We rent racing quadcopters to clubs and training schools, where new pilots crash them every week. We need an FPV racing quadcopter kit, without battery, receiver or radio, that our own staff can keep flying.

1. Volume: 1,500 kits a year.
2. Class: 225 mm from motor to motor across the diagonal, with five-inch propellers on a 14.8 V four-cell supply. Each rotor gives 11.6 N at full throttle and 27,000 rpm.
3. Mass: at most 480 g without battery.
4. Cases: with propellers on, it must lie in a 330 x 330 mm tray.
5. Battery: our packs weigh 180 g, measure 75 x 36 x 32 mm and have XT60 plugs. One 20 mm strap, 1 mm thick, must hold a pack through 8 g turns.
6. Shared spares: circuit boards on a 30.5 mm square of M3 holes; motors on four M3 screws on a 16 mm circle; propellers on a 5 mm shaft with an M5 nut.
7. Video: it carries our 4K camera head, 19 mm wide with M2 threads in its sides, and its two 29 mm square recorder boards with M2 holes on a 20 mm square. Pilots set the view anywhere from 15 to 65 degrees upward.
8. Crashes: hitting turf at 10 m/s should leave the frame whole. Whatever frame piece breaks most often must cost us under 6 euro and be changed at the field with hand tools.
9. Rotors balanced to grade G6.3, so that the picture stays steady.
10. Weather: dust and wet grass, 0 to 35 °C, no flying in rain.
11. Price: at most 230 euro a kit ex works.

The maker has a general workshop for metals, plastics, rubber and sheet goods, with moulding, casting, machining, printing, forming, finishing and circuit assembly, and the usual catalogue and electronics suppliers.

**Design reasoning**

## What the numbers ask for

With its pack the craft weighs about 0.59 kg. Three cases size it:

- **Full thrust:** 11.6 N up at each motor.
- **Hard turn:** the pack at 8 g presses with 0.18 × 8 × 9.81 = 14 N.
- **Crash:** 0.59 × 10² / 2 = 30 J, perhaps all on one corner.

The crash is far larger than the flight loads, so I settle early what may break and how cheaply.

## A frame that breaks in cheap places

| Choice | Taken | Alternative | Why the alternative loses |
|---|---|---|---|
| Frame | four loose arms between two plates | one 5 mm plate with four arms | one broken arm scraps the plate and strips the craft |
| Arm laminate | phenolic | glass or carbon epoxy | dearer sheet, faster cutter wear; neither survives 30 J |
| Battery | on top | underneath | legs over 32 mm tall instead of 8 mm skids |
| Recorder | behind the board stack | on top of the stack | the 30 mm bay grows to about 40 mm and lifts the pack |

A bent arm stores about σ²V/18E. Its free part, 68.5 × 10 × 5 mm, holds about 0.3 J in phenolic (100 MPa, 7 GPa) and 1 to 1.5 J in the epoxies. None comes near 30 J. The price aim and the 6 euro spare therefore decide for phenolic. The cost is real: these arms break in milder knocks than epoxy ones. So the buyer is asked: may an arm break at 10 m/s, if it is a spare under 6 euro? If not, the arm roots need a mount that lets go before the arm breaks, at a cost in mass and stiffness, and a crash test must show that the frame then stays whole.

## Placing four discs in the tray

The arms start at screws on the 30.5 mm board pattern and run out 91 mm at 45.75 degrees. That puts the shafts 157.5 mm apart across and 160.9 mm along, 225 mm on the diagonal. Discs of 129 mm pass each other with 28 mm to spare, and the whole measures 287 x 290 mm.

The pack's pad ends 50 mm over the floor, 3 mm above the shaft ends, so the pack may overhang the narrow body.

## Arms and their clamp

The arm is 5 mm thick. Its weakest section is at the outer clamp hole, 76 mm from the shaft: 11.6 × 76 / (8.1 × 5² / 6) = 26 MPa. At 4 mm that becomes 41 MPa, and the stiffness halves. The hole's edge sees nearly twice these figures, so the arm's fatigue life is to be tested.

Stiffness is the weaker side. With 3EI/L³ = 6.8 N/mm and about 60 g at the tip, an arm rings near 54 Hz, which the flight controller's filters must cope with. That is close to the rates at which it steers; if flight tests show that they can't, the arm must be stiffer.

Two screws in close 3.1 mm holes hold each arm, and the roots butt on each other with 0.1 mm between them. One outline serves all four corners, turned over for two of them, so a rental desk stocks one spare arm.

The lower plate also carries hooks for the strap. A soft guard with a skid wraps each arm tip and is held by the motor screws. Steel bushes take the clamp force through its floor, since a soft floor would creep and loosen the screws.

## Getting 11.6 N from a rotor

| | Needed | Available |
|---|---|---|
| Torque at 27,000 rpm | 0.136 N m (estimate, to be tested) | 0.14 N m at 40 A, for seconds; 0.09 N m lasting |
| Voltage | 27,000 / 2,600 = 10.4 V back-EMF | 14.8 V, leaving 4.4 V for losses |
| Bearings | 11.6 N axial | the lower of two 4 x 9 x 4 ball bearings; its life is to be tested |
| Bell spokes | 0.14 N m over six, about 21 MPa | 6061-T6 yields at about 270 MPa |

The stator is a bought winding, 25 x 7 mm with 12 slots. Magnets 1.3 mm thick in a 1.5 mm steel ring leave an air gap of 0.18 mm. That asks for close fits: both bearing seats are bored to 0.01 mm position, and the ring is pressed on the bell.

Thrust pulls the rotor upward. A screw, washer and O-ring under the shaft pass it to the lower bearing. The O-ring also takes up end play, and a stepped brass washer keeps it off the bearing's shield.

The propeller is clamped between bell and nut, so its torque goes by friction and needs no key. Putty inside the ring balances each rotor.

## A camera that stays where it is set

The head weighs 9 g and turns on two M2 screws between soft cheeks. At 8 g, with its mass 5 mm off the pivot, it pulls with 0.009 × 78 × 5 = 3.5 N mm. If its two pads are squeezed by 20 N each, they hold about 2 × 20 × 0.4 × 1.8 = 29 N mm; that squeeze is an assumption, to be tested. The range is 12 to 76 degrees, from the pod's chin to the top plate.

## Materials and processes at 1,500 kits

| Pieces | Material | Process | What it asks of the shape |
|---|---|---|---|
| Bottom, X and top plates; arms | phenolic laminate | routed | flat outlines, inside corners no tighter than the cutter |
| Arm guards, camera pod, antenna holder | TPU | injection moulded | draft; the holder's sleeves and ears are drilled afterwards |
| Battery pad | EPDM rubber | die-cut | one thickness |
| Standoffs | aluminium 6061-T6 | turned, anodised | round, tapped from both ends |
| Motor base / bell | aluminium 7075-T6 / 6061-T6 | turned, milled, anodised | bearing seats in one chucking |
| Rotor ring | mild steel S235 | turned, plated | plain tube |
| Shaft | stainless steel 420 | turned, hardened, ground | stepped journals |
| Thrust washer | brass C360 | turned | one step |
| Propellers | PC | injection moulded, bore reamed | one tool for each hand |
| Speed and flight controllers | FR4 | etched, placed, reflowed | 30.5 mm hole pattern |

Printed, 6,000 guards a year at roughly an hour each would take 6,000 printer hours. A mould pays.

Bought: stators, magnets, bearings, screws, nylon posts, camera and recorder, 5.8 GHz transmitter and antenna, capacitor, plugs.

## Boards, current and wires

The speed controller lies lowest, where the motor wires arrive. The flight controller floats above it in silicone grommets, and the transmitter sits on two posts over that. The highest stud ends 1.3 mm under the top plate.

Full throttle takes 4 × 40 = 160 A. The XT60 plug bears 60 A, so the flight controller holds the mean to that. A 1,000 µF capacitor is soldered in beside the battery pads.

Three 18 AWG wires run along each arm under a shrink sleeve. Beside the boards the battery strap rubs on two of each three, and a worn-through wire could short and burn, so these eight wires each wear about 13 mm of polyester braid there. It is slid on before the wire is soldered, and a dab of silicone glue at each end keeps it from creeping and fraying; the rub test must show that it lasts. The camera's flat cables pass under the stack, and the battery lead rises through a notch in the tail.

## Building and mending it

Motors are built and balanced first, then screwed to their arms with the guards; the sleeves shrink on last. The arms are clamped between the plates. Pod, recorder, board stack and antenna holder follow, then the top plate and finally the propellers.

To change an arm, the staff take out its two root screws, slacken the other six, slit the shrink sleeve, take off the motor and guard by their four screws, draw the arm outward, and fit both to the new one. A new shrink sleeve passes over the wires only if they are unsoldered, so at the field they are taped.

## Check against the brief

The model that follows has no arm mount that lets go; its release waits for the tests, sums, costs and changes still open below, the rub test on the braid among them, and for the buyer's answer on broken arms.

| Need | Verdict |
|---|---|
| 1,500 a year | not shown; the hours for 6,000 motors with 84,000 glued magnets must be set against the workshop's capacity |
| 225 mm, 14.8 V | met |
| 11.6 N at 27,000 rpm | to be tested; the torque margin is only about 3 % |
| 480 g | met, about 412 g |
| 330 mm tray | met, 287 x 290 mm |
| Pack at 8 g | the pack alone puts 32 MPa in the top plate; the strap's pull adds to that and has to be worked out. The strap fits its 23 x 2.2 mm slots; its grip, and its rub on the motor wires' braid beside the boards, are to be tested |
| Shared spares | met: M3 on a 30.5 mm square, four M3 on a 16 mm circle, 5 mm shaft with M5 nut |
| Camera head and recorder boards fit | met: 19 mm between the cheeks' pads, M2 screws on a 20 mm square |
| View 15 to 65 degrees | range met, 12 to 76; the hold is to be tested |
| Frame whole after 10 m/s | **missed**: an arm will break; the buyer's answer decides what changes |
| Field change of an arm | to be tested; wires taped, not sleeved |
| Spare under 6 euro | not costed; served by phenolic and one arm shape |
| G6.3 | to be tested on each rotor, and again with its propeller, which goes on after balancing. At nearly 5 g and up to 0.015 mm off centre, it can add 0.07 g mm to the rotor's 0.05, where 0.0022 mm × 30 g = 0.07 is allowed: it needs balancing in place, anew for each propeller fitted |
| Dust, wet grass, 0 to 35 °C | to be tested; bearings have shields only, and the boards lie open; they need a protective coating, which isn't in the model yet |
| 230 euro | not costed; served by phenolic laminate, moulded soft pieces and bought stators |

Other weak spots:

- The speed controller sheds an estimated 12 W near full current and bears that for seconds only.
- There is no fuse or switch; pulling the plug isolates the craft.
- The 0.18 mm air gap forgives no bent shaft.
- The rear blades pass the antenna holder by an estimated 2 mm; how much of that is left when blades and holder bend must be worked out.

design.py (build123d, millimetres) builds the pieces and their assembly, and ends with product, the parts list, where each made piece names the folder of its shop programs. Its other words: bodies: what moves as one, the first standing still; joins: how the copies of a body hold; joints: a tree, each at 0 in the pose drawn; holds_by: the pair that keeps a setting, or hand, or load; flexible: thin and springy; stops: copies that meet at the end of a range; cables: drawn only; order: each copy with the way it comes from, and how far; show: about six seconds of the product at work; yearly: how many are made in a year; spec: the ratings, loads, sizes and flows of such a product; drives: what moves each axis; tools: tool points with their payload; balances: it walks, flies, swims or balances; tolerances: datums, sizes and fits that matter, by piece. Part 1 of 2:

FILE: design.py
"""Five-inch FPV racing quadcopter. The nose points to -y, the craft's left side to +x."""
from math import atan2, cos, degrees, hypot, radians, sin, tan

from build123d import *


# ---------------------------------------------------------------- frame
PLATE_T, ARM_T, PAD_T = 2, 5, 3
ARM_Z = 8                                   # the skids' height under the arms
DECK_Z = ARM_Z + ARM_T + PLATE_T            # upper face of the bottom plate
STANDOFF_D, STANDOFF_L, STANDOFF_TAP = 5, 30, 8
TOP_Z = DECK_Z + STANDOFF_L
M2_CLEAR, M3_CLEAR, M3_CORE = 2.2, 3.2, 2.5
COLLAR_D, COLLAR_H, COLLAR_BORE = 6, 1.5, 6.1   # on the rear standoffs, inside the antenna holder's sleeves, which rest on it
PRESS_NUT_HOLE, PRESS_NUT_D, PRESS_NUT_H = 4.2, 5.6, 1.5    # M3 broaching nut for laminates, type KF2
PRESS_NUT_KNURL, PRESS_NUT_SHANK = 4.28, 1.5                # its teeth, 4.68 across, cut their own grooves in the plate; drawn plain
ROOT_HOLE, ROOT_TIP_HALF, ROOT_PLAY = 3.1, 2.5, 0.05        # close holes, and roots that butt on their neighbours, hold the arms' angle
DRAFT, LEAD_IN = 0.6, 0.4
STACK = 30.5 / 2                            # 30.5 mm flight stack pattern, M3
FRONT_POST, MIDDLE_POST, REAR_POST = (15.25, -42), (13, 25.5), (9.5, 66)
RECORDER_Y, RECORDER_PITCH = 46.5, 20       # 20 mm board pattern, M2
ARM_ANGLE, ARM_REACH = 45.75, 91            # from the stack screw to the motor shaft
CLAMP_PITCH = 15                            # from the stack screw to the arm's outer screw
ROOT_HALF, SHANK_HALF = 5.6, 5
LOBE_END, X_LOBE_END, X_LOBE_HALF = 22.5, 21, 6.5
MOTOR_PCD = 16                              # 16 mm motor foot, 4 x M3
SHAFT_RELIEF = 9                            # as wide as the motor's bore, so that the shaft's washer turns clear of the arm
CORNERS = [(-1, 1), (-1, -1), (1, 1), (1, -1)]      # rotors 1 to 4: rear right, front right, rear left, front left


def on_arm(along, across, sx=1, sy=1):
    """A place on an arm, from its stack screw; across is positive away from the craft's middle line."""
    a = radians(ARM_ANGLE)
    return sx * (STACK + along * cos(a) + across * sin(a)), sy * (STACK + along * sin(a) - across * cos(a))


def on_butt(across):
    """How far along an arm its root meets the neighbour's: on y = 0 outside the arm's axis, on x = 0 inside."""
    a = radians(ARM_ANGLE)
    return (ROOT_PLAY - STACK + across * cos(a)) / sin(a) if across > 0 else (ROOT_PLAY - STACK - across * sin(a)) / cos(a)


# Half outlines as corners (x, y, radius)
TOP_OUTLINE = [(0, -40, 0), (7.6, -40, 7.5), (7.8, -49.5, 8), (9.4, -54.6, 1), (14, -55.8, 1), (20.2, -42.5, 4), (14.4, -35.5, 6),
               (14.4, -25, 3), (15.4, -23, 2), (15.4, -19, 2), (14.6, -17, 3), (14.6, 21.5, 3), (16.8, 25.5, 3), (14.4, 29.5, 3),
               (12.6, 69.4, 3.2), (6.8, 69.4, 3), (2.8, 58.2, 3), (0, 58.2, 0)]
CROWN = [(0, -28.5, 0.8), (3, -20, 1), (7.8, -23.8, 0.8), (7, -16.5, 1.5)]
WINDOW = [(0, -8.3, 0), (3.5, -8.3, 3), (9, -12.2, 1.2), (9, -5.5, 2), (7, -2.5, 1.5), (7, 4.5, 1.5), (9, 7.5, 2), (9, 14.2, 1.2), (3.5, 10.3, 3), (0, 10.3, 0)]
FRONT_TRIANGLE = [(0, 13.8, 1), (5.6, 25.6, 0.8), (0, 24.8, 6)]
REAR_TRIANGLE = [(0, 31, 6), (5.6, 30.2, 0.8), (0, 42, 1)]
TAIL_WINDOW = [(10.6, 32.5, 0.8), (8.4, 59, 0.8), (2.2, 47.5, 0.8)]
PAD_OUTLINE = [(13, -16, 3), (13, 21, 2), (9.2, 23.8, 2), (9.2, 27.2, 2), (12.2, 30, 2), (8, 40, 15), (0, 49.5, 3)]
BOTTOM_OUTLINE = [(0, -52, 0), (9, -52, 4), (13.5, -47.5, 4), (20.4, -46.5, 4.5), (20.4, -40.5, 3), (17.6, -33, 3.5),
                  (*on_arm(LOBE_END - 2, -ROOT_HALF, 1, -1), 3), (*on_arm(LOBE_END, -ROOT_HALF + 1.5, 1, -1), 1), (*on_arm(LOBE_END, ROOT_HALF, 1, -1), 2),
                  (*on_arm(0, ROOT_HALF, 1, -1), 8), (*on_arm(0, ROOT_HALF), 8), (*on_arm(LOBE_END, ROOT_HALF), 2), (*on_arm(LOBE_END, -ROOT_HALF), 2),
                  (*on_arm(9, -ROOT_HALF), 5), (14.2, 46, 40), (13.2, 68, 2), (10.4, 69.4, 1), (10, 74.5, 0.8), (4.6, 69.2, 1.5), (0, 79.5, 1)]
CAMERA_WINDOW = [(6, -46, 2), (10, -39, 2), (6, -34.5, 2)]
TAIL_HOLE = [(4, 60, 1), (0, 68, 1)]
TIE_SLOT = (9, -26.5, 9, 2)                 # x, y, length, width
VENT_D, X_VENT_D = 12, 10
X_OUTLINE = [(18.5, 0, 0), (18.5, 11.5, 1.05), (20.7, 11.5, 1.05), (20.7, 4, 1.1), (23, 4, 1.1), (23, 13.6, 10),
             (*on_arm(X_LOBE_END, X_LOBE_HALF), 3), (*on_arm(X_LOBE_END, -X_LOBE_HALF), 3), (*on_arm(-2, -X_LOBE_HALF), 6)]
ARM_SHANK = [(23, ROOT_HALF, 10), (27, SHANK_HALF, 10)]
# Arm tip and guard, from the motor shaft
ARM_TIP = [(-17, SHANK_HALF, 10), (-5, 12.2, 4), (3, 10.2, 10), (20.5, 12, 0.8), (14, 5, 1.4), (27, 0, 0.8)]
GUARD_OUTLINE = [(-15.5, 6, 2), (-11.5, 11, 3), (-8.5, 12.3, 2), (-4.5, 15.6, 2.5), (3, 13.2, 8), (25.5, 15.6, 3.2), (18.8, 6.6, 0.6), (33, 0, 3)]
GUARD_FLOOR, GUARD_WALL_FROM, GUARD_PLAY, GUARD_EDGE, GUARD_DRAFT = 2.4, -8.5, 0.1, 1, 1
SKID_TOP_D, SKID_FOOT_D, SKID_BORE = 25, 12.5, 6.2
SKID_HOLE = 6.4                             # drains the pocket, and passes the shaft's screw
MOTOR_SCREW_L, MOTOR_SCREW_SEAT = 10, 2     # the screws' heads lie so far under the arm
BUSH_D, BUSH_GRIP = 4.5, 0.08               # steel bushes take the screws' clamp through the soft floor
SLEEVE_FROM, SLEEVE_L, SLEEVE_WALL = 28, 38, 0.3
LEAD_SLEEVE_L, LEAD_SLEEVE_WALL = 10, 0.2
PHASE_WIRE_D, PHASE_WIRE_PITCH = 2.2, 2.3   # 18 AWG silicone wire
BRAID_WALL, BRAID_GAP = 0.2, 1.5            # polyester braid under the battery strap; it ends so far from the middle of the wire's pad

# ---------------------------------------------------------------- 2507 motor, heights from its foot
MOTOR_D, MOTOR_H, SHAFT_TOP = 31, 19.5, 34
FOOT_T, LUG_D, FOOT_HUB_D = 3, 6.2, 13
GUIDE_FROM, GUIDE_TO, GUIDE_GAP, GUIDE_W, GUIDE_H = 11.5, 13.8, 7.4, 1.6, 4.6
STATOR_D, STATOR_L, STATOR_Z, STATOR_BORE, SLOTS = 25, 7, 6.5, 11, 12
YOKE_D, TOOTH_W, SHOE_T, SLOT_GAP = 14.4, 2.2, 0.8, 1.4
COIL_FROM, COIL_TURNS, COIL_PITCH, COIL_END = 7.6, 5, 0.8, 1.5
STATOR_TOP = STATOR_Z + STATOR_L
BEARING_BORE, BEARING_D, BEARING_W, BEARING_RING = 4, 9, 4, 5.6         # 684ZZ ball bearing, class P5
BEARING_Z = (2.8, STATOR_TOP - BEARING_W)
BASE_BORE, BEARING_SEAT, ABUTMENT_D = 7.8, BEARING_D - 0.008, 5.2       # the abutments clear the bearings' shields
POLES, MAGNET_T, MAGNET_ARC, GLUE = 14, 1.3, 21, 0.02                   # leaves an air gap of 0.18
COMB_Z, COMB_PLAY, RING_PRESS = STATOR_TOP - 1, 0.1, 0.03               # the bell's comb spaces the magnets, with so many degrees of play a side
PUTTY_ARC, PUTTY_T = 30, 1                                              # what a rotor may need to balance it
RING_Z, RING_L, RING_BORE = 5, 10, 28                                   # a wall of 1.5 returns the magnets' flux below the steel's knee
RING_TOP = RING_Z + RING_L
RIM_TOP, RIM_BORE, WEB_Z = 18.5, 27.3, 16.5
SPIGOT_BORE, WINDOW_Z = 26.4, WEB_Z - 0.3                               # the windows end on a ledge over the spigot
BOSS_D, CROWN_D, BELL_HUB_D, BELL_HUB_Z = 10, 19, 8, 14.5
SPOKES, SPOKE_W, FORK_R, FORK_ANGLE, WINDOW_R = 6, 1.5, 7.6, 32, 0.8
SHAFT_D, SHAFT_PRESS = 5, 0.012                                         # M5 x 0.8 propeller shaft
JOURNAL_D, FLANGE_D, FLANGE_T = BEARING_BORE - 0.01, 7, 0.6             # the flange takes the nut's pull
THREAD_L, SHAFT_BORE, SHAFT_BORE_L = 9.5, 2.5, 9
THRUST_D, THRUST_BORE, THRUST_T, THRUST_NOSE = 7.6, 4.1, 0.7, 0.2       # a stepped washer keeps the O-ring off the bearing
O_RING_CORD, O_RING_SQUEEZED = 1.5, 1.2                                 # its 0.3 of squeeze is more than the stack strays
THRUST_Z = BEARING_Z[0] - THRUST_T
SHAFT_END = THRUST_Z - O_RING_SQUEEZED
END_SCREW_D, END_SCREW_L, END_TAP_L, END_CORE, END_CORE_L = 2.5, 4, 4.5, 2.05, 6
WASHER_D, WASHER_T = 8, 0.8                                             # ISO 7093, M2.5
CHAMFER = 0.3

# ---------------------------------------------------------------- 5.1 x 4.5 propeller
PROP_D, PROP_HUB_D, PROP_HUB_H, PROP_BORE, BLADES = 129, 13.5, 7, 5.03, 3      # the bore is reamed for the M5 shaft, which takes the gate away
HUB_POCKET = (4.7, 1.4, 4.5, 24)            # radius, width, depth and arc of a pocket between two blades
BLADE_EDGE = 0.7
HUB_DRAFT = 1.2
# radius, trailing and leading edge across, their heights, thickness, camber
BLADE = [(3.5, -5.4, 5.5, 1.7, 5.3, 3.9, 0), (6, -4.7, 5.1, 1.5, 5.6, 3.4, 0), (8.5, -5.1, 5.8, 0.9, 6.1, 2.7, 0.15), (12, -6.2, 7.1, 0.3, 6.6, 2.3, 0.3),
         (17, -7.0, 8.4, -0.3, 6.6, 2.1, 0.3), (23, -7.0, 9.3, -0.4, 6.6, 1.9, 0.3), (30, -5.9, 10.0, -0.3, 6.5, 1.7, 0.3), (40, -4.3, 10.2, 0.4, 6.4, 1.5, 0.25),
         (50, -2.7, 8.9, 1.7, 5.9, 1.3, 0.2), (57, -1.7, 6.6, 2.7, 5.3, 1.2, 0.1), (62, -1.1, 3.6, 3.5, 4.7, 1.2, 0.05), (PROP_D / 2, -0.8, 0.8, 3.9, 4.3, 1.1, 0)]
ROOT_EDGES = {3.5: 3, 6: 1.9, 8.5: 1.1}     # at these radii the edges thicken, and blend into the hub
PROP_ANGLES = [131.5, 33, 75, 105]
SPINS = [-1, 1, 1, -1]                      # 1: anticlockwise from above

# ---------------------------------------------------------------- boards
FOOT_POST_L, POST_L, POST_STUD, POST_AF, DAMPER_D, DAMPER_T = 5, 6, 6, 5.5, 6, 1
ESC_W, ESC_L, ESC_T, ESC_TAB_W, ESC_TAB_L = 37, 45, 2, 17, 4.3
FC_W, FC_T, BOARD_R, GROMMET_HOLE = 37, 1.2, 2.5, 4                     # holes for M3 flight controller grommets
VTX_W, VTX_L, VTX_T = 22, 36, 1
ESC_Z = DECK_Z + PRESS_NUT_H + FOOT_POST_L
FC_Z = ESC_Z + ESC_T + POST_L + DAMPER_T
DAMPER_TOP = FC_Z + FC_T + DAMPER_T
VTX_Z = DAMPER_TOP + FOOT_POST_L
VTX_X = VTX_W / 2 - FC_W / 2
PHASE_PADS = [(16.6, 4.6), (16.6, 9.6), (16.6, 20.7)]
BATTERY_PAD, BATTERY_HOLE = (4.4, 24), 3.6                              # each hole takes a battery wire
# JST SH sockets: middle of the mouth
ESC_SOCKET = (0, -22.5)
FC_SOCKETS = {"esc": (4, -18.5), "video": (-7, -18.5), "recorder": (-8.2, 18.5), "receiver": (8.4, 18.5)}
MMCX, MMCX_PLUG_L, COAX_BOOT_L = (-3, 18, VTX_T + 1.8), 5, 8
VTX_CAPACITORS = [(-2.6, 0.6), (-4.3, 0.6), (-14.5, -10.3), (-16.2, -10.3), (-10.7, -13.8)]
RECORDER_W, RECORDER_T, RECORDER_POSTS = 29, 1, (4, 3.5)
RECORDER_SOCKET = (-1, RECORDER_Y + RECORDER_W / 2)
RECORDER_Z = (DECK_Z + RECORDER_POSTS[0], DECK_Z + sum(RECORDER_POSTS) + RECORDER_T)
CAP_D, CAP_L, CAP_AT, CAP_TILT = 10, 20, (4.5, 29.5, 32), 18
CAP_LEG_D, CAP_LEG_PITCH, CAP_LEG_HOLE = 0.8, 5, 1
CAP_HOLES = [(-1.6, 25.2), (7.2, 22.7)]                                 # plated holes for the plus and the minus leg
CAP_PAD, CAP_PAD_AT = 6, (4.2, 36.5)                                    # a cube of adhesive foam beds the can on the recorder

# ---------------------------------------------------------------- camera, pod, antenna, plugs
PIVOT_Y, PIVOT_Z, TILT, TILT_RANGE = -48.5, 33.5, 28, (12, 76)          # from the chin to the top plate
CAMERA_W, CAMERA_H, CAMERA_BACK = 19, 20, 4                             # 19 mm micro camera, M2 side screws
LENS_D, LENS_PITCH, LENS_FRONT = 10, 10.2, 13
FILTER_W, FILTER_L, FILTER_FROM, FILTER_FRONT, FILTER_BORE, GLASS_T = 11.8, 22, 8.5, 14.2, LENS_D - 0.06, 0.8
SLEEVE_D, SLEEVE_WAIST = 8.8, STANDOFF_D - 0.1                          # the soft sleeves grip their standoffs
POD_HALF, POD_NOSE_HALF, POD_WALL, POD_NOSE_Y, POD_CHIN_Y, CHIN_ANGLE = 12, 9.8, 1.5, -66.5, -54.5, 41
POD_CORNER, POD_BLEND, POD_LAND = 5.5, 2, 0.8
POD_TAPER_Y, TROUGH_TAPER_Y = -57, -59.5                                # the trough narrows only beyond the swing of the camera's corners
POD_H = STANDOFF_L + 0.2                                                # the top plate squeezes it
POD_SEAT_X, POD_SEAT_D, CHEEK_PAD_D = POD_HALF - 0.3, 4.6, 5            # the side screws squeeze a pad of each cheek on the camera
POD_SIDE = [(-46, DECK_Z, 0), (-46, DECK_Z + POD_H, 0), (-55.5, DECK_Z + POD_H, 6), (POD_NOSE_Y, 33.5, 5), (POD_NOSE_Y + 0.5, DECK_Z, 0)]
ANTENNA_AT, ANTENNA_TILT = (0, 86, 51), 40                              # middle of the cup's mouth
ANTENNA_D, ANTENNA_L, STEM_D, STEM_L = 18, 15, 5, 5
CUP_D, CUP_L, CUP_HOLE, CUP_RIM, CUP_GRIP = 21.6, 17, 8, 0.6, 0.1       # the bore grips at its floor, and opens toward the mouth
BARB, BARB_W, BARB_H = 0.4, 5, 1.5                                      # two barbs, sloped both ways, keep the antenna in
EAR_X, EAR_D, EAR_DROP, EAR_L, EAR_SPLAY, EAR_END = 14.3, 5.6, 2.5, 12.5, 14, 2.4     # the ears' round ends clear the rear blades
EAR_BORE, EAR_BORE_L, EAR_PASSAGE = 2.9, 8, 1.8                         # grips a 3 mm tube; the aerial comes up the passage from inboard
EAR_RECESS, EAR_RECESS_DEPTH = [(11, -2.4), (13.5, -3), (11, -12)], 0.6
HOLDER_SLEEVE_D, HOLDER_SLEEVE_L, HOLDER_WEB_X, HOLDER_WEB_T = 8, 13, 8.7, 4.6
HOLDER_WEB = [(1, 2), (8.4, 6.7), (11, 9.6), (3, 12.8), (1, 12.8)]      # from the sleeve's foot, backward and up
HOLDER_Z = TOP_Z - HOLDER_SLEEVE_L
PLUG_AT, PLUG_RISE, PLUG_ROLL = (5.6, 90.5, 86.5), 27, -30                 # back of the XT60 plug
PLUG_W, PLUG_T, PLUG_L, PLUG_PITCH, BOOT_L = 15.6, 8.1, 16, 7.2, 7
SERVO_PLUG_AT = (-1, 101, 78.5)
BATTERY_WIRE_D = 3.4                                                    # 14 AWG silicone wire

LOW = (Align.CENTER, Align.CENTER, Align.MIN)
HIGH = (Align.CENTER, Align.CENTER, Align.MAX)
FLIP = Rot(180, 0, 0)
DRILL_POINT = 1 / tan(radians(59))


def shape(corners):
    """A sketch through corners (x, y) or (x, y, radius)."""
    if sum(a[0] * b[1] - b[0] * a[1] for a, b in zip(corners, corners[1:] + corners[:1])) < 0:
        corners = corners[::-1]
    points, bends = [Vector(c[:2]) for c in corners], []
    for k, (p, corner) in enumerate(zip(points, corners)):
        back, on = (points[k - 1] - p).normalized(), (points[(k + 1) % len(points)] - p).normalized()
        r, half = sum(corner[2:]), radians(back.get_angle(on)) / 2
        bends.append((p + back * r / tan(half), p + (back + on).normalized() * (r / sin(half) - r), p + on * r / tan(half)) if r else (p,))
    edges = []
    for bend, following in zip(bends, bends[1:] + bends[:1]):
        edges += [Edge.make_three_point_arc(*bend)] if len(bend) == 3 else []
        edges += [Edge.make_line(bend[-1], following[0])] if (following[0] - bend[-1]).length > 1e-6 else []
    return Sketch([Face(Wire(edges))])


def both_sides(half):
    """The corners of a half outline and their images across x = 0."""
    kept = [c for c in half if c[0] or c[2]]
    return kept + [(-x, y, r) for x, y, r in kept[::-1] if x]


def both_flanks(half):
    """The same across y = 0."""
    return [(x, y, r) for y, x, r in both_sides([(y, x, r) for x, y, r in half])]


def pair(place):
    return [(place[0], place[1]), (-place[0], place[1])]


def turned(profile):
    """A solid of revolution about z through (radius, z) corners."""
    with BuildPart() as part:
        with BuildSketch(Plane.XZ):
            add(shape(profile))
        revolve(axis=Axis.Z)
    return part.part


def drafted(height):
    """What a moulded wall of this height leans by."""
    return height * tan(radians(DRAFT))


def fluted(d, length, flutes):
    """A knurled cylinder."""
    with BuildPart() as part:
        with BuildSketch():
            Circle(d / 2)
            with PolarLocations(d / 2, flutes):
                Rectangle(0.35, 0.35, rotation=45, mode=Mode.SUBTRACT)
        extrude(amount=length)
    return part.part


POSTS = pair(FRONT_POST) + pair(MIDDLE_POST) + pair(REAR_POST)
STACK_HOLES = [on_arm(0, 0, *c) for c in CORNERS]
CLAMP_HOLES = [on_arm(CLAMP_PITCH, 0, *c) for c in CORNERS]
RECORDER_HOLES = [(sx * RECORDER_PITCH / 2, RECORDER_Y + sy * RECORDER_PITCH / 2) for sx, sy in CORNERS]
MOTOR_HOLES = [(MOTOR_PCD / 2 * cos(radians(a)), MOTOR_PCD / 2 * sin(radians(a))) for a in (45, 135, 225, 315)]


# ================================================================ frame
def make_bottom_plate():
    with BuildPart() as plate:
        with BuildSketch():
            add(shape(both_sides(BOTTOM_OUTLINE)))
            for window in (CAMERA_WINDOW, TAIL_HOLE):
                add(shape(both_sides(window)), mode=Mode.SUBTRACT)
            with Locations(*pair(TIE_SLOT)):
                SlotOverall(*TIE_SLOT[2:], rotation=90, mode=Mode.SUBTRACT)
            with Locations((0, 0), (0, RECORDER_Y)):
                Circle(VENT_D / 2, mode=Mode.SUBTRACT)
        extrude(amount=PLATE_T)
        for places, d in ((POSTS, M3_CLEAR), (STACK_HOLES + CLAMP_HOLES, PRESS_NUT_HOLE), (RECORDER_HOLES, M2_CLEAR)):
            with Locations(*places):
                Hole(d / 2)
    return plate.part


def make_x_plate():
    """Clamps the arm roots from below; the hooks at its sides take a battery strap."""
    quarter = X_OUTLINE[1:]
    with BuildPart() as plate:
        with BuildSketch():
            add(shape(both_sides([(x, -y, r) for x, y, r in quarter[::-1]] + quarter)))
            Circle(X_VENT_D / 2, mode=Mode.SUBTRACT)
        extrude(amount=PLATE_T)
        with Locations(*STACK_HOLES, *CLAMP_HOLES):
            Hole(M3_CLEAR / 2)
    return plate.part


def make_top_plate():
    with BuildPart() as plate:
        with BuildSketch():
            add(shape(both_sides(TOP_OUTLINE)))
            for window in (CROWN, WINDOW, FRONT_TRIANGLE, REAR_TRIANGLE):
                add(shape(both_sides(window)), mode=Mode.SUBTRACT)
            for side in (1, -1):
                add(shape([(side * x, y, r) for x, y, r in TAIL_WINDOW]), mode=Mode.SUBTRACT)
        extrude(amount=PLATE_T)
        with Locations(*POSTS):
            Hole(M3_CLEAR / 2)
    return plate.part


def make_battery_pad():
    with BuildPart() as pad:
        with BuildSketch():
            add(shape(both_sides(PAD_OUTLINE)))
            for window in (WINDOW, FRONT_TRIANGLE, REAR_TRIANGLE):
                add(shape(both_sides(window)), mode=Mode.SUBTRACT)
        extrude(amount=PAD_T)
    return pad.part


def arm_outline():
    """About the motor shaft, with the root toward -x and the outer flank toward +y."""
    flank = [(x - ARM_REACH, y, r) for x, y, r in ARM_SHANK] + ARM_TIP
    root = [(on_butt(across) - ARM_REACH, across, 0.8) for across in (-ROOT_HALF, -ROOT_TIP_HALF, ROOT_TIP_HALF, ROOT_HALF)]
    return shape(root + both_flanks(flank))


def make_arm():
    with BuildPart() as arm:
        extrude(arm_outline(), amount=ARM_T)
        Hole(SHAFT_RELIEF / 2)
        with Locations(*MOTOR_HOLES):
            Hole(M3_CLEAR / 2)
        with Locations((-ARM_REACH, 0), (CLAMP_PITCH - ARM_REACH, 0)):
            Hole(ROOT_HOLE / 2)
    return arm.part


def make_arm_guard():
    """Wraps the arm's tip; z = 0 is the arm's underside."""
    tip, lean = shape(both_flanks([(-MOTOR_D, SHANK_HALF, 0), *ARM_TIP])), tan(radians(GUARD_DRAFT))
    with BuildPart() as guard:
        with BuildSketch(Plane.XY.offset(-GUARD_FLOOR)):
            add(shape(both_flanks(GUARD_OUTLINE)))
        extrude(amount=GUARD_FLOOR + ARM_T, taper=GUARD_DRAFT)
        fillet(guard.edges().group_by(Axis.Z)[-1], GUARD_EDGE)
        for play, depth, taper in ((GUARD_PLAY + ARM_T * lean, ARM_T, GUARD_DRAFT), (GUARD_PLAY + LEAD_IN, 2 * LEAD_IN, 25)):
            with BuildSketch(Plane.XY.offset(ARM_T).reverse()):
                add(tip)
                offset(amount=play)
            extrude(amount=depth, taper=taper, mode=Mode.SUBTRACT)
        with BuildSketch(Plane.XZ):
            Polygon((GUARD_WALL_FROM, 0), (GUARD_WALL_FROM + 2.5, ARM_T), (-ARM_REACH, ARM_T), (-ARM_REACH, 0), align=None)
        extrude(amount=MOTOR_D, both=True, mode=Mode.SUBTRACT)
        with Locations((0, 0, -ARM_Z)):
            Cone(SKID_FOOT_D / 2, SKID_TOP_D / 2, ARM_Z - GUARD_FLOOR, align=LOW)
        Cone(SKID_HOLE / 2 + ARM_Z * lean, SKID_HOLE / 2, ARM_Z, align=HIGH, mode=Mode.SUBTRACT)
        with Locations(*MOTOR_HOLES):
            Hole((BUSH_D - BUSH_GRIP) / 2)
        with Locations(*[(x, y, -MOTOR_SCREW_SEAT) for x, y in MOTOR_HOLES]):
            Cone(SKID_BORE / 2 + ARM_Z * lean, SKID_BORE / 2, ARM_Z, align=HIGH, mode=Mode.SUBTRACT)
    return guard.part


def make_standoff():
    """Tapped M3 at both ends. The lathe knurls it outside."""
    r, length = STANDOFF_D / 2, STANDOFF_L
    with BuildPart() as post:
        Cylinder(r, length, align=LOW)
        chamfer(post.edges().filter_by(GeomType.CIRCLE), CHAMFER)
        Hole(M3_CORE / 2)
        with Locations((0, 0, 0), (0, 0, length - STANDOFF_TAP)):
            Cylinder(1.5, STANDOFF_TAP, align=LOW, mode=Mode.SUBTRACT)
    return post.part


def make_rear_standoff():
    """The same with a collar, on which the antenna holder stops."""
    with BuildPart() as post:
        add(make_standoff())
        with Locations((0, 0, HOLDER_Z - DECK_Z)):
            add(ring(M3_CORE, COLLAR_D, COLLAR_H))
    return post.part


def make_lead_sleeve():
    """Heat-shrink tube round a motor's three wires."""
    with BuildPart() as sleeve:
        with BuildSketch(Plane.YZ):
            with Locations((0, PHASE_WIRE_D / 2 + LEAD_SLEEVE_WALL)):
                SlotCenterToCenter(2 * PHASE_WIRE_PITCH, PHASE_WIRE_D + 2 * LEAD_SLEEVE_WALL)
                SlotCenterToCenter(2 * PHASE_WIRE_PITCH, PHASE_WIRE_D, mode=Mode.SUBTRACT)
        extrude(amount=LEAD_SLEEVE_L)
    return sleeve.part


def make_arm_sleeve():
    """Heat-shrink tube, as it lies on the arm and the three motor wires."""
    wires = PHASE_WIRE_PITCH + PHASE_WIRE_D / 2
    with BuildPart() as sleeve:
        with BuildSketch(Plane.YZ):
            inside = shape(both_sides([(SHANK_HALF, 0, 0), (SHANK_HALF, ARM_T, 0), (wires, ARM_T + PHASE_WIRE_D + 0.6, 1.2)]))
            offset(inside, amount=SLEEVE_WALL)
            add(inside, mode=Mode.SUBTRACT)
        extrude(amount=SLEEVE_L)
    return sleeve.part


def chin(y):
    """The height of the pod's underside."""
    return DECK_Z + (POD_CHIN_Y - y) * tan(radians(CHIN_ANGLE))


def scoop(rows, inset, radius, opens):
    """Lofted through (y, half width at the pivot's height) rows, on a floor that follows the chin; its sides open upward (1) or close (-1)."""
    sections = []
    for y, half in rows:
        floor, top = chin(y) + inset / cos(radians(CHIN_ANGLE)), TOP_Z + PLATE_T
        with BuildSketch(Plane.XZ.offset(-y)) as section:
            add(shape(both_sides([(half + opens * drafted(z - PIVOT_Z), z, r) for z, r in ((floor, radius), (top, 0))])))
        sections.append(section.sketch.face())
    return Solid.make_loft([s.outer_wire() for s in sections], ruled=True)


def trough():
    """The room inside the pod. Where its floor runs out on the deck, it ends in a land."""
    cheek = CAMERA_W / 2 + drafted(CAMERA_H / 2)
    with BuildPart() as room:
        add(scoop([(-36, cheek), (TROUGH_TAPER_Y, cheek), (POD_NOSE_Y - 1, POD_NOSE_HALF - 2)], POD_WALL, 3.8, 1))
        extrude(section(section_by=Plane.XY.offset(DECK_Z + POD_LAND), mode=Mode.PRIVATE), amount=2 * POD_LAND, dir=(0, 0, -1))
    return room.part


def sleeve_bore(length):
    """Drafted from both ends to a waist, with a lead-in at each."""
    waist, c = SLEEVE_WAIST / 2, LEAD_IN
    end = waist + drafted(length / 2 - c)
    return turned([(0, 0), (end + c, 0), (end, c), (waist, length / 2), (end, length - c), (end + c, length), (0, length)])


def make_camera_pod():
    x, y = FRONT_POST
    outside = POD_HALF + drafted(PIVOT_Z - DECK_Z) - 0.02
    with BuildSketch() as web:
        with Locations((x, y)):
            Circle(SLEEVE_D / 2 + drafted(POD_H / 2))
        add(shape([(CAMERA_W / 2 - 0.5, PIVOT_Y, 0), (outside, PIVOT_Y, 0), (outside, y - 3, 0), (x, y, 0), (x - 3.5, y + 0.5, 0), (CAMERA_W / 2 - 0.5, y - 2.5, 2)]))
        fillet(web.vertices().filter_by(lambda v: abs(hypot(v.X - x, v.Y - y) - SLEEVE_D / 2) < 0.3), POD_BLEND)
    with BuildPart() as pod:
        add(scoop([(-40, POD_HALF), (POD_TAPER_Y, POD_HALF), (POD_NOSE_Y - 1, POD_NOSE_HALF)], 0, POD_CORNER, -1))
        with BuildSketch(Plane.YZ):
            add(shape(POD_SIDE))
        extrude(amount=2 * POD_HALF, both=True, mode=Mode.INTERSECT)
        with BuildSketch(Plane.XY.offset(DECK_Z)):
            add(web.sketch)
        sleeve = extrude(amount=POD_H, taper=DRAFT)
        mirror(sleeve, Plane.YZ)
        with Locations(*[(a, b, DECK_Z) for a, b in pair(FRONT_POST)]):
            add(sleeve_bore(POD_H), mode=Mode.SUBTRACT)
        add(trough(), mode=Mode.SUBTRACT)
        with Locations(*CHEEKS):
            add(turned([(0, CAMERA_W / 2), (CHEEK_PAD_D / 2, CAMERA_W / 2), (CHEEK_PAD_D / 2 + 1, CAMERA_W / 2 + 0.3), (0, CAMERA_W / 2 + 0.3)]))
            add(pivot_hole(), mode=Mode.SUBTRACT)
    return pod.part


def pivot_hole():
    """For a camera screw, along z from the pod's middle."""
    out = FRONT_POST[0] + SLEEVE_D
    return turned([(0, CAMERA_W / 2), (M2_CLEAR / 2, CAMERA_W / 2), (M2_CLEAR / 2, POD_SEAT_X), (POD_SEAT_D / 2, POD_SEAT_X), (POD_SEAT_D / 2 + drafted(out), out), (0, out)])


CHEEKS = [Pos(0, PIVOT_Y, PIVOT_Z) * Rot(0, side * 90, 0) for side in (1, -1)]
ANTENNA = Pos(ANTENNA_AT) * Rot(-ANTENNA_TILT, 0, 0)
CUP_BASE = Pos(0, 0, -CUP_L) * Rot(DRAFT, 0, 0)
HOLDER_FEET = [(x, y, HOLDER_Z) for x, y in pair(REAR_POST)]
EARS = [ANTENNA * Rot(0, 0, turn) * Pos(EAR_X, 0, -EAR_DROP) * Rot(0, EAR_SPLAY, 0) for turn in (0, 180)]


def cup_bore():
    """The antenna's room, with a lead-in, and the hole for its stem."""
    floor, c = (ANTENNA_D - CUP_GRIP) / 2, LEAD_IN
    mouth, tip = floor + drafted(ANTENNA_L), ANTENNA_D / 2 - BARB
    with BuildPart() as barbs:
        add(turned([(mouth + c, 0), (tip, -0.8), (tip, -1), (mouth + 0.1, tip - mouth - 1.1), (mouth + c, -BARB_H - c)]))
        Box(BARB_W, CUP_D, CUP_L, mode=Mode.INTERSECT)
    with BuildPart() as bore:
        add(turned([(0, 0), (mouth + c, 0), (mouth, -c), (floor, -ANTENNA_L), (CUP_HOLE / 2, -ANTENNA_L), (CUP_HOLE / 2, -CUP_L - 1), (0, -CUP_L - 1)]))
        add(barbs.part, mode=Mode.SUBTRACT)
    return bore.part


def ear_block():
    """Round outside, and as thick as that all the way to the cup, which lies toward -x."""
    r = EAR_D / 2
    with BuildPart() as ear:
        add(turned([(0, 0), (r, 0), (r, -EAR_L, EAR_END), (0, -EAR_L)]))
        with BuildSketch(Plane.YZ):
            add(shape(both_sides([(r, 0, 0), (r, -EAR_L, EAR_END)])))
        extrude(amount=CUP_D / 2 - EAR_X - 1)
    return ear.part


def holder_moulding():
    """It parts in the plane of the cup's and the ears' axes."""
    y = REAR_POST[1]
    with BuildPart() as holder:
        with BuildSketch(Plane(ANTENNA * Pos(0, -CUP_D / 2, -CUP_L) * Rot(-90, 0, 0))):
            with Locations(*pair((HOLDER_WEB_X, 0))):
                Rectangle(HOLDER_WEB_T, 2 * HOLDER_SLEEVE_L)
        extrude(amount=CUP_D, taper=DRAFT)
        with BuildSketch(Plane.YZ):
            add(shape([(y + a, HOLDER_Z + b) for a, b in HOLDER_WEB]))
        extrude(amount=CUP_D, both=True, mode=Mode.INTERSECT)
        with Locations(ANTENNA):
            add(split(turned([(0, 0), (CUP_D / 2, 0, CUP_RIM), (CUP_D / 2, -CUP_L - 1), (0, -CUP_L - 1)]), Plane(CUP_BASE), mode=Mode.PRIVATE))
        with Locations(*EARS):
            add(ear_block())
        with BuildSketch(Plane(ANTENNA * Pos(0, EAR_D / 2, 0) * Rot(90, 0, 0))):
            for side in (1, -1):
                add(shape([(side * a, b) for a, b in EAR_RECESS]))
        extrude(amount=EAR_RECESS_DEPTH, taper=20, mode=Mode.SUBTRACT)
        with Locations(*HOLDER_FEET):
            Cylinder(HOLDER_SLEEVE_D / 2, HOLDER_SLEEVE_L, align=LOW)
        with Locations(ANTENNA):
            add(cup_bore(), mode=Mode.SUBTRACT)
    return holder.part


def step_drilled(d, depth, through, length, sink=0):
    """A hole down from z = 0, with a countersink, and a narrower one that goes on through."""
    r, way = d / 2, through / 2
    return turned([(0, 0), *[(r + sink, 0)] * bool(sink), (r, -sink), (r, -depth), (way, -depth - (r - way) * DRILL_POINT), (way, -length), (0, -length)])


def make_antenna_holder():
    """A cup for the video antenna and two ears for a receiver's aerial tubes. The sleeves and ears are drilled."""
    with BuildPart() as holder:
        add(holder_moulding())
        with Locations(*EARS):
            add(step_drilled(EAR_BORE, EAR_BORE_L, EAR_PASSAGE, CUP_L, LEAD_IN), mode=Mode.SUBTRACT)
        with Locations(*[Pos(foot) * FLIP for foot in HOLDER_FEET]):
            add(step_drilled(COLLAR_BORE, COLLAR_H, SLEEVE_WAIST, HOLDER_SLEEVE_L), mode=Mode.SUBTRACT)
    return holder.part


# ================================================================ motor
def foot_outline():
    """Four lugs and the two prongs that guide the leads toward -x."""
    with BuildSketch() as foot:
        Circle(FOOT_HUB_D / 2 + 0.5)
        for angle in (45, 135):
            SlotCenterToCenter(MOTOR_PCD, LUG_D, rotation=angle)
        with Locations(*[(-GUIDE_TO, side * (GUIDE_GAP + GUIDE_W) / 2) for side in (1, -1)]):
            Rectangle(GUIDE_TO - MOTOR_PCD / 2, GUIDE_W, align=(Align.MIN, Align.CENTER))
        offset(amount=1.3)
        offset(amount=-1.3)
    return foot.sketch


def make_motor_base():
    seat, c = BEARING_SEAT / 2, CHAMFER
    tube, lower, upper = STATOR_BORE / 2 - GLUE, BEARING_Z[0] + BEARING_W, BEARING_Z[1]
    with BuildPart() as base:
        extrude(foot_outline(), amount=FOOT_T)
        with Locations(*[(-(GUIDE_FROM + GUIDE_TO) / 2, side * (GUIDE_GAP + GUIDE_W) / 2, 0) for side in (1, -1)]):
            Box(GUIDE_TO - GUIDE_FROM, GUIDE_W, GUIDE_H, align=LOW)
        add(turned([(0, 0), (FOOT_HUB_D / 2, 0), (FOOT_HUB_D / 2, STATOR_Z), (tube, STATOR_Z), (tube, STATOR_TOP - c), (tube - c, STATOR_TOP), (0, STATOR_TOP)]))
        add(turned([(0, 0), (seat + c, 0), (seat, c), (seat, lower), (BASE_BORE / 2, lower), (BASE_BORE / 2, upper), (seat, upper),
                    (seat, STATOR_TOP - c), (seat + c, STATOR_TOP), (0, STATOR_TOP)]), mode=Mode.SUBTRACT)
        with Locations(*MOTOR_HOLES):
            Cylinder(1.5, FOOT_T, align=LOW, mode=Mode.SUBTRACT)
    return base.part


def make_stator_core():
    with BuildPart() as core:
        with BuildSketch():
            Circle(STATOR_D / 2)
            Circle(STATOR_D / 2 - SHOE_T, mode=Mode.SUBTRACT)
            with PolarLocations(STATOR_D / 2, SLOTS, start_angle=180 / SLOTS):
                Rectangle(4 * SHOE_T, SLOT_GAP, mode=Mode.SUBTRACT)
            with PolarLocations(0, SLOTS):
                Rectangle((STATOR_D - SHOE_T) / 2, TOOTH_W, align=(Align.MIN, Align.CENTER))
            Circle(YOKE_D / 2)
            Circle(STATOR_BORE / 2, mode=Mode.SUBTRACT)
        extrude(amount=STATOR_L)
    return core.part


def make_stator_winding():
    """Twelve coils, joined under the teeth by their crossover wires."""
    with BuildPart() as coil:
        for turn in range(COIL_TURNS):
            r = COIL_FROM + turn * COIL_PITCH - 0.1
            width = 2 * r * tan(radians(180 / SLOTS)) - 0.3
            with BuildSketch(Plane.YZ.offset(r)):
                with Locations((0, STATOR_L / 2)):
                    RectangleRounded(width, STATOR_L + 2 * COIL_END - 0.5 * (turn % 2), 1.4)
                    Rectangle(TOOTH_W, STATOR_L, mode=Mode.SUBTRACT)
            extrude(amount=COIL_PITCH)
    with BuildPart() as winding:
        with PolarLocations(0, SLOTS):
            add(coil.part)
        add(turned([(COIL_FROM + 0.2, -COIL_END - 0.2), (COIL_FROM + 2, -COIL_END - 0.2), (COIL_FROM + 2, -0.8), (COIL_FROM + 0.2, -0.8)]))
    return winding.part


def bell_windows():
    """The openings between and inside the forked spokes."""
    with BuildSketch() as spoke:
        Rectangle(FORK_R, SPOKE_W, align=(Align.MIN, Align.CENTER))
        with Locations((FORK_R, 0)):
            for side in (1, -1):
                Rectangle(MOTOR_D / 4, SPOKE_W, rotation=side * FORK_ANGLE, align=(Align.MIN, Align.CENTER))
    with BuildSketch() as windows:
        Circle(RIM_BORE / 2)
        Circle(BOSS_D / 2 - 0.5, mode=Mode.SUBTRACT)
        with PolarLocations(0, SPOKES):
            add(spoke.sketch, mode=Mode.SUBTRACT)
        fillet(windows.vertices().filter_by(lambda v: abs(hypot(v.X, v.Y) - RIM_BORE / 2) < 0.1 or hypot(v.X, v.Y) < BOSS_D / 2 or hypot(v.X, v.Y) > FORK_R + 1), WINDOW_R)
    return windows.sketch


def sector_of_ring(inner, outer, height, arc):
    with BuildPart() as sector:
        with BuildSketch(Plane.XZ.rotated((0, 0, -arc / 2))):
            with Locations((inner, 0)):
                Rectangle(outer - inner, height, align=Align.MIN)
        revolve(axis=Axis.Z, revolution_arc=arc)
    return sector.part


def make_bell():
    r, c, spigot = MOTOR_D / 2, CHAMFER, (RING_BORE + RING_PRESS) / 2
    with BuildPart() as bell:
        add(turned([(SHAFT_D / 2, BELL_HUB_Z + c), (SHAFT_D / 2 + c, BELL_HUB_Z), (BELL_HUB_D / 2, BELL_HUB_Z), (BELL_HUB_D / 2, WEB_Z), (SPIGOT_BORE / 2, WEB_Z),
                    (SPIGOT_BORE / 2, COMB_Z), (spigot - c, COMB_Z), (spigot, COMB_Z + c), (spigot, RING_TOP), (r, RING_TOP), (r, RIM_TOP - c), (r - c, RIM_TOP),
                    (CROWN_D / 2, RIM_TOP), (BOSS_D / 2, MOTOR_H), (SHAFT_D / 2, MOTOR_H)]))
        with BuildSketch(Plane.XY.offset(WINDOW_Z)):
            add(bell_windows())
        extrude(amount=MOTOR_H - WINDOW_Z, mode=Mode.SUBTRACT)
        with PolarLocations(0, POLES):
            add(sector_of_ring(STATOR_D / 2, r, STATOR_TOP, MAGNET_ARC + 2 * COMB_PLAY), mode=Mode.SUBTRACT)
    return bell.part


def make_rotor_ring():
    with BuildPart() as ring:
        Cylinder(MOTOR_D / 2, RING_L, align=LOW)
        Hole(RING_BORE / 2)
        chamfer(ring.edges().filter_by(GeomType.CIRCLE), 0.2)
    return ring.part


def make_magnet():
    outer = RING_BORE / 2 - GLUE
    return sector_of_ring(outer - MAGNET_T, outer, STATOR_L, MAGNET_ARC)


def make_putty():
    return sector_of_ring(RING_BORE / 2 - PUTTY_T, RING_BORE / 2 - GLUE, PUTTY_T, PUTTY_ARC)


def make_thrust_washer():
    bore, nose, flange = THRUST_BORE / 2, ABUTMENT_D / 2, THRUST_T - THRUST_NOSE
    return turned([(bore, 0), (THRUST_D / 2, 0), (THRUST_D / 2, flange), (nose, flange), (nose, THRUST_T), (bore, THRUST_T)])


def make_shaft():
    journal, r, c = JOURNAL_D / 2, SHAFT_D / 2, CHAMFER
    seat, point = (SHAFT_D + SHAFT_PRESS) / 2, DRILL_POINT
    with BuildPart() as shaft:
        add(turned([(0, SHAFT_END), (journal - 0.2, SHAFT_END), (journal, SHAFT_END + 0.2), (journal, STATOR_TOP), (ABUTMENT_D / 2, STATOR_TOP),
                    (ABUTMENT_D / 2, BELL_HUB_Z - FLANGE_T), (FLANGE_D / 2, BELL_HUB_Z - FLANGE_T), (FLANGE_D / 2, BELL_HUB_Z),
                    (seat, BELL_HUB_Z), (seat, MOTOR_H - c), (r, MOTOR_H), (r, SHAFT_TOP - 0.5), (r - 0.5, SHAFT_TOP), (0, SHAFT_TOP)]))
        floor = SHAFT_TOP - SHAFT_BORE_L
        add(turned([(0, SHAFT_TOP), (SHAFT_BORE / 2, SHAFT_TOP), (SHAFT_BORE / 2, floor), (0, floor - SHAFT_BORE / 2 * point)]), mode=Mode.SUBTRACT)
        tap, core = SHAFT_END + END_TAP_L, SHAFT_END + END_CORE_L
        add(turned([(0, SHAFT_END), (END_SCREW_D / 2, SHAFT_END), (END_SCREW_D / 2, tap), (END_CORE / 2, tap), (END_CORE / 2, core), (0, core + END_CORE / 2 * point)]), mode=Mode.SUBTRACT)
    return shaft.part


# ================================================================ propellers
def blade_line(row, lift, spin):
    """Points from the trailing to the leading edge of a section: its back (lift 1), middle (0) or face (-1)."""
    r, back, front, low, high, thick, camber = row
    stretch, edge = hypot(1, (high - low) / (front - back)), ROOT_EDGES.get(r, BLADE_EDGE)
    points = []
    for f in (0, 0.2, 0.45, 0.7, 0.88, 1):
        half = (edge + (thick * stretch - edge) * sin(radians(180 * f ** 1.5)) ** 0.7 * (f < 1)) / 2
        points.append(Vector(r, spin * (back + f * (front - back)), low + f * (high - low) + 4 * camber * f * (1 - f) + lift * half))
    return points


def blade_section(row, spin):
    back, face = blade_line(row, 1, spin), blade_line(row, -1, spin)
    return Wire([Edge.make_spline(back), Edge.make_line(back[-1], face[-1]), Edge.make_spline(face[::-1]), Edge.make_line(face[0], back[0])])


def hub_pockets():
    """They lie between the blades, so that each root pulls on solid hub."""
    radius, width, depth, arc = HUB_POCKET
    with BuildPart() as pockets:
        with BuildSketch():
            for middle in range(180 // BLADES, 360, 360 // BLADES):
                SlotArc(Edge.make_circle(radius, start_angle=middle - arc / 2, end_angle=middle + arc / 2), width)
        extrude(amount=depth, taper=1)
    return pockets.part


def propeller(spin):
    with BuildPart() as prop:
        Cone(PROP_HUB_D / 2, PROP_HUB_D / 2 - PROP_HUB_H * tan(radians(HUB_DRAFT)), PROP_HUB_H, align=LOW)
        with PolarLocations(0, BLADES):
            add(Solid.make_loft([blade_section(row, spin) for row in BLADE]))
        Hole(PROP_BORE / 2)
        add(hub_pockets(), mode=Mode.SUBTRACT)
    return prop.part


def make_propeller_ccw():
    return propeller(1)


def make_propeller_cw():
    with BuildPart() as prop:
        add(mirror(propeller(1), Plane.XZ, mode=Mode.PRIVATE))
    return prop.part


# ================================================================ boards
def make_speed_controller():
    half, end = ESC_W / 2, ESC_L / 2
    with BuildPart() as board:
        extrude(shape(both_sides([(half, -end, 1), (half, end, 1), (ESC_TAB_W / 2, end, 1), (ESC_TAB_W / 2, end + ESC_TAB_L, 1)])), amount=ESC_T)
        with Locations(*pair(BATTERY_PAD)):
            Hole(BATTERY_HOLE / 2)
        with Locations(*CAP_HOLES):
            Hole(CAP_LEG_HOLE / 2)
        with Locations(*STACK_HOLES):
            Hole(M3_CLEAR / 2)
    return board.part


def make_flight_controller():
    with BuildPart() as board:
        with BuildSketch():
            RectangleRounded(FC_W, FC_W, BOARD_R)
        extrude(amount=FC_T)
        with Locations(*STACK_HOLES):
            Hole(GROMMET_HOLE / 2)
    return board.part


# ================================================================ bought units
def blocks(rows, z):
    """Parts on a board, as (x, y, width, length, height) rows; a negative height hangs down."""
    with BuildPart() as parts:
        for x, y, w, length, h in rows:
            with Locations((x, y, z)):
                Box(w, length, abs(h), align=LOW if h > 0 else HIGH)
    return parts.part

def make_video_transmitter():
    with BuildPart() as unit:
        with BuildSketch():
            with Locations((VTX_X, 0)):
                RectangleRounded(VTX_W, VTX_L, 2)
        extrude(amount=VTX_T)
        with Locations(*STACK_HOLES[:2]):
            Hole(M3_CLEAR / 2)
        add(blocks([(-13, -4.7, 4, 5, 1.5), (-8.4, -13.3, 1.8, 3, 1), (-9.5, -9.8, 1.6, 0.8, 0.6), (-11.4, 0.9, 2.9, 1.6, 1.1)], VTX_T))
        add(blocks([(-6, 1, 15, 20, -2)], 0))
    return unit.part


def make_transmitter_coil():
    with BuildPart() as coil:
        Box(6.6, 6.6, 3, align=LOW)
        fillet(coil.edges().filter_by(Axis.Z), 0.8)
    return coil.part


def make_transmitter_capacitor():
    return blocks([(0, 0, 1.25, 2, 1.25)], 0)


def make_transmitter_microphone():
    return turned([(0, 0), (2, 0), (2, 1.5, 0.3), (1.5, 1.5), (1.5, 1.6), (0, 1.6)])


def make_transmitter_button():
    with BuildPart() as button:
        Box(4, 3, 1.4, align=LOW)
        Cylinder(0.9, 2, align=LOW)
    return button.part


def make_transmitter_lamps():
    with BuildPart() as lamps:
        Box(19, 1.8, 0.2, align=LOW)
        with GridLocations(1.4, 0, 14, 1):
            Box(0.8, 1.8, 0.7, align=LOW)
    return lamps.part


def make_antenna_socket():
    """MMCX socket with the coax's plug in it."""
    with BuildPart() as socket:
        with Locations((0, -2.5, 0)):
            Box(3.6, 5, 3.6)
        with Locations((0, -2.5, 1.8)):
            Box(2.6, 4, 0.3, mode=Mode.SUBTRACT)
        with Locations(Rot(-90, 0, 0)):
            Cylinder(1.4, MMCX_PLUG_L, align=LOW)
            with Locations((0, 0, 1.2)):
                add(fluted(3.6, 3, 16))
    return socket.part


def recorder(top, bottom):
    with BuildPart() as board:
        with BuildSketch():
            RectangleRounded(RECORDER_W, RECORDER_W, 2)
        extrude(amount=RECORDER_T)
        with GridLocations(RECORDER_PITCH, RECORDER_PITCH, 2, 2):
            Hole(M2_CLEAR / 2)
        add(blocks(top, RECORDER_T))
        add(blocks(bottom, 0))
    return board.part


def make_recorder_main_board():
    return recorder([(0, 0, 12, 12, 1.2), (11.7, 0, 5.4, 7.5, 2.6), (-11, 0, 5, 9, 1), (0, 12, 9, 4, 2)], [(0, 1, 13, 11, -1.2), (0, -11.5, 12, 3, -1.2)])


def make_recorder_card_board():
    return recorder([(-2, 0, 7, 7, 0.9)], [(-5, -11, 5, 3, -1)])


def make_recorder_socket():
    """JST SH, for power, video and control; its mouth looks toward +y."""
    with BuildPart() as socket:
        Box(8, 4.2, 2.9, align=(Align.CENTER, Align.MAX, Align.MIN))
        with Locations((0, 0, 1.5)):
            Box(6.6, 5, 1.6, mode=Mode.SUBTRACT)
    return socket.part


def make_card_slot():
    with BuildPart() as slot:
        Box(11.5, 12, 1.6, align=LOW)
        with Locations((4, 0, 0.8)):
            Box(6, 11.2, 0.9, mode=Mode.SUBTRACT)
    return slot.part


def make_recorder_button():
    with BuildPart() as button:
        Box(2.4, 4.4, 1.7, align=LOW)
        with Locations((-1.5, 0, 0.4)):
            Box(0.8, 1.8, 0.9, align=LOW)
    return button.part


def make_aerial_plug():
    """U.FL plug of the recorder's wireless aerial, on its socket."""
    with BuildPart() as plug:
        Cylinder(1.3, 1.9, align=LOW)
        with Locations((0, 0, 0.5)):
            Box(1.6, 3.5, 1.4, align=(Align.CENTER, Align.MIN, Align.MIN))
    return plug.part


def make_camera():
    """Two lenses, looking along +z; the origin lies between the side screws."""
    half = CAMERA_W / 2
    with BuildPart() as camera:
        with BuildSketch(Plane.XZ):
            add(shape(both_sides([(half, -CAMERA_BACK + 2, 0), (half, 1.6, 0), (LENS_D / 2, 4.5, 0)])))
        extrude(amount=CAMERA_H / 2, both=True)
        # Behind the housing: a seam, the sensors' board, and the clamp over the flat cables' plugs
        for z, margin, depth in ((2, 1.2, 0.2), (1.8, 0.4, 0.8), (1, 4, 1)):
            add(blocks([(0, 0, CAMERA_W - margin, CAMERA_H - margin, -depth)], z - CAMERA_BACK))
        with Locations((0, LENS_PITCH / 2), (0, -LENS_PITCH / 2)):
            add(turned([(0, 4), (4, 4), (4, 9), (LENS_D / 2, 9), (LENS_D / 2, LENS_FRONT), (3.5, LENS_FRONT), (2.5, LENS_FRONT - 0.6), (0, LENS_FRONT - 0.3)]))
            with Locations((0, 0, 6)):
                add(fluted(9.2, 1.8, 30))
        for side in (1, -1):
            with BuildSketch(Plane.YZ.offset(side * half)):
                Circle(1)
            extrude(amount=-side * 3.5, mode=Mode.SUBTRACT)
    return camera.part


def make_filter_frame():
    with BuildPart() as frame:
        with BuildSketch(Plane.XY.offset(FILTER_FROM)):
            SlotOverall(FILTER_L, FILTER_W, rotation=90)
            SlotCenterToCenter(LENS_PITCH, FILTER_BORE, rotation=90, mode=Mode.SUBTRACT)
        extrude(amount=FILTER_FRONT - FILTER_FROM)
        chamfer(frame.faces().sort_by(Axis.Z)[-1].outer_wire().edges(), CHAMFER)
    return frame.part


def make_filter_glass():
    with BuildPart() as glass:
        with BuildSketch(Plane.XY.offset(FILTER_FRONT - GLASS_T - 0.2)):
            SlotCenterToCenter(LENS_PITCH, FILTER_BORE, rotation=90)
        extrude(amount=GLASS_T)
    return glass.part


def make_antenna():
    r, stem = ANTENNA_D / 2, STEM_D / 2
    return turned([(0, 0), (r - 1.4, 0, 0.5), (r - 1, -BARB_H - 0.25), (r, -BARB_H - 0.25), (r, -ANTENNA_L, 0.5), (stem, -ANTENNA_L), (stem - 0.7, -ANTENNA_L - STEM_L), (0, -ANTENNA_L - STEM_L)])


def make_battery_plug():
    """XT60 plug along +z, with heat-shrink boots on its solder cups."""
    w, t = PLUG_W / 2, PLUG_T / 2
    section = shape(both_flanks([(-w, t, 0.5), (w - 2.6, t, 0.5), (w, t - 2.6, 0.5)]))
    with BuildPart() as plug:
        extrude(section, amount=PLUG_L)
        with BuildSketch(Plane.XY.offset(PLUG_L)):
            add(section)
            offset(amount=-0.8, kind=Kind.INTERSECTION)
        extrude(amount=-PLUG_L / 2, mode=Mode.SUBTRACT)
        with Locations((0, t, 1), (0, -t, 1)):
            Box(8, 1.2, 5.5, align=LOW, mode=Mode.SUBTRACT)
        with Locations(*[(0, side * (t - 0.4), z) for side in (1, -1) for z in (2, 3.2, 4.4, 5.6)]):
            Box(8, 0.6, 0.5)
        with Locations(*pair((PLUG_PITCH / 2, 0))):
            add(turned([(0, 0), (2.7, 0), (2.7, -4), (2, -5.5), (2, -BOOT_L), (0, -BOOT_L)]))
    return plug.part


def make_plug_pin():
    return turned([(0, 0), (1.75, 0), (1.75, 7, 1), (0, 7)])


def make_servo_plug():
    with BuildPart() as plug:
        Box(7.8, 2.6, 14, align=LOW)
        with Locations((0, 0, 14)):
            with GridLocations(2.54, 0, 3, 1):
                Box(1, 1, 12, mode=Mode.SUBTRACT)
    return plug.part


def make_capacitor():
    r = CAP_D / 2
    with BuildPart() as can:
        add(turned([(0, 0), (r, 0, 0.6), (r, 1.8), (r - 0.5, 2.5), (r, 3.2), (r, CAP_L, 0.6), (r - 1.2, CAP_L), (r - 1.2, CAP_L - 0.2), (0, CAP_L - 0.2)]))
        with Locations((0, 0, CAP_L - 0.2)):
            for turn in (0, 90):
                Box(CAP_D - 3.5, 0.4, 0.4, rotation=(0, 0, turn), mode=Mode.SUBTRACT)      # the scored vent
    return can.part


# ================================================================ standard parts
def hexagon(across_flats, height):
    with BuildPart() as part:
        with BuildSketch():
            RegularPolygon(across_flats / 2, 6, major_radius=False)
        extrude(amount=height)
    return part.part


def screw(d, length, head, key, socket):
    r, c = d / 2, 0.12 * d
    top = max(corner[1] for corner in head)
    with BuildPart() as part:
        add(turned([(0, -length), (r - c, -length), (r, c - length), (r, 0), *head, (0, top)]))
        with Locations((0, 0, top - socket)):
            add(hexagon(key, socket), mode=Mode.SUBTRACT)
    return part.part


def make_button_screw(d, length):
    """ISO 7380."""
    r, k = {2.5: (2.35, 1.4), 3: (2.85, 1.65)}[d]
    return screw(d, length, [(r, 0), (r, 0.15 * k), (0.85 * r, 0.52 * k), (0.65 * r, 0.82 * k), (0.44 * r, k)], d - 1, 0.65 * k)


def make_cap_screw(length):
    """ISO 4762, M2."""
    return screw(2, length, [(1.9, 0), (1.9, 1.8), (1.75, 2)], 1.5, 1.1)


def make_nut(d, across_flats, height):
    with BuildPart() as nut:
        add(hexagon(across_flats, height))
        r, c = across_flats / 2, 0.15 * height
        add(turned([(d / 2, 0), (r, 0), (1.16 * r, c), (1.16 * r, height - c), (r, height), (d / 2, height)]), mode=Mode.INTERSECT)
    return nut.part


def make_prop_nut():
    """DIN 6926 flanged lock nut, M5."""
    with BuildPart() as nut:
        add(hexagon(8, 4.7))
        add(turned([(0, 0), (5.7, 0), (5.7, 0.9), (3.9, 1.8), (3.9, 6.6, 1), (0, 6.6)]))
        Hole(SHAFT_D / 2)
    return nut.part


def make_press_nut():
    shank, r = PRESS_NUT_KNURL / 2, PRESS_NUT_D / 2
    return turned([(1.5, -PRESS_NUT_SHANK), (shank - CHAMFER, -PRESS_NUT_SHANK), (shank, CHAMFER - PRESS_NUT_SHANK), (shank, 0), (r, 0), (r, PRESS_NUT_H), (1.5, PRESS_NUT_H)])


def make_damper():
    """A grommet: the board floats between its flanges, and touches neither stud nor nut."""
    r, waist, top = DAMPER_D / 2, GROMMET_HOLE / 2, DAMPER_T + FC_T
    return turned([(1.5, 0), (r, 0, 0.4), (r, DAMPER_T), (waist, DAMPER_T), (waist, top), (r, top), (r, top + DAMPER_T, 0.4), (1.5, top + DAMPER_T)])


def make_stack_post(length):
    """Nylon hexagon post, M3 inside below and M3 outside above."""
    with BuildPart() as post:
        add(hexagon(POST_AF, length))
        Cylinder(1.5, length + POST_STUD, align=LOW)
        Cylinder(1.5, length - 1, align=LOW, mode=Mode.SUBTRACT)
    return post.part


def ring(bore, outside, height):
    with BuildPart() as part:
        Cylinder(outside / 2, height, align=LOW)
        Hole(bore / 2)
    return part.part


def make_o_ring():
    with BuildPart() as part:
        Torus((BEARING_BORE + O_RING_CORD) / 2, O_RING_CORD / 2)
    return part.part


# ================================================================ places
MOTORS = [Pos(*on_arm(ARM_REACH, 0, sx, sy), ARM_Z + ARM_T) * Rot(0, 0, degrees(atan2(sy * sin(radians(ARM_ANGLE)), sx * cos(radians(ARM_ANGLE))))) for sx, sy in CORNERS]
ROTORS = [Pos(motor.position) * Rot(0, 0, angle) for motor, angle in zip(MOTORS, PROP_ANGLES)]
CAMERA = Pos(0, PIVOT_Y, PIVOT_Z) * Rot(90 - TILT, 0, 0)
CAPACITOR = Pos(CAP_AT) * Rot(CAP_TILT - 90, 0, 0)
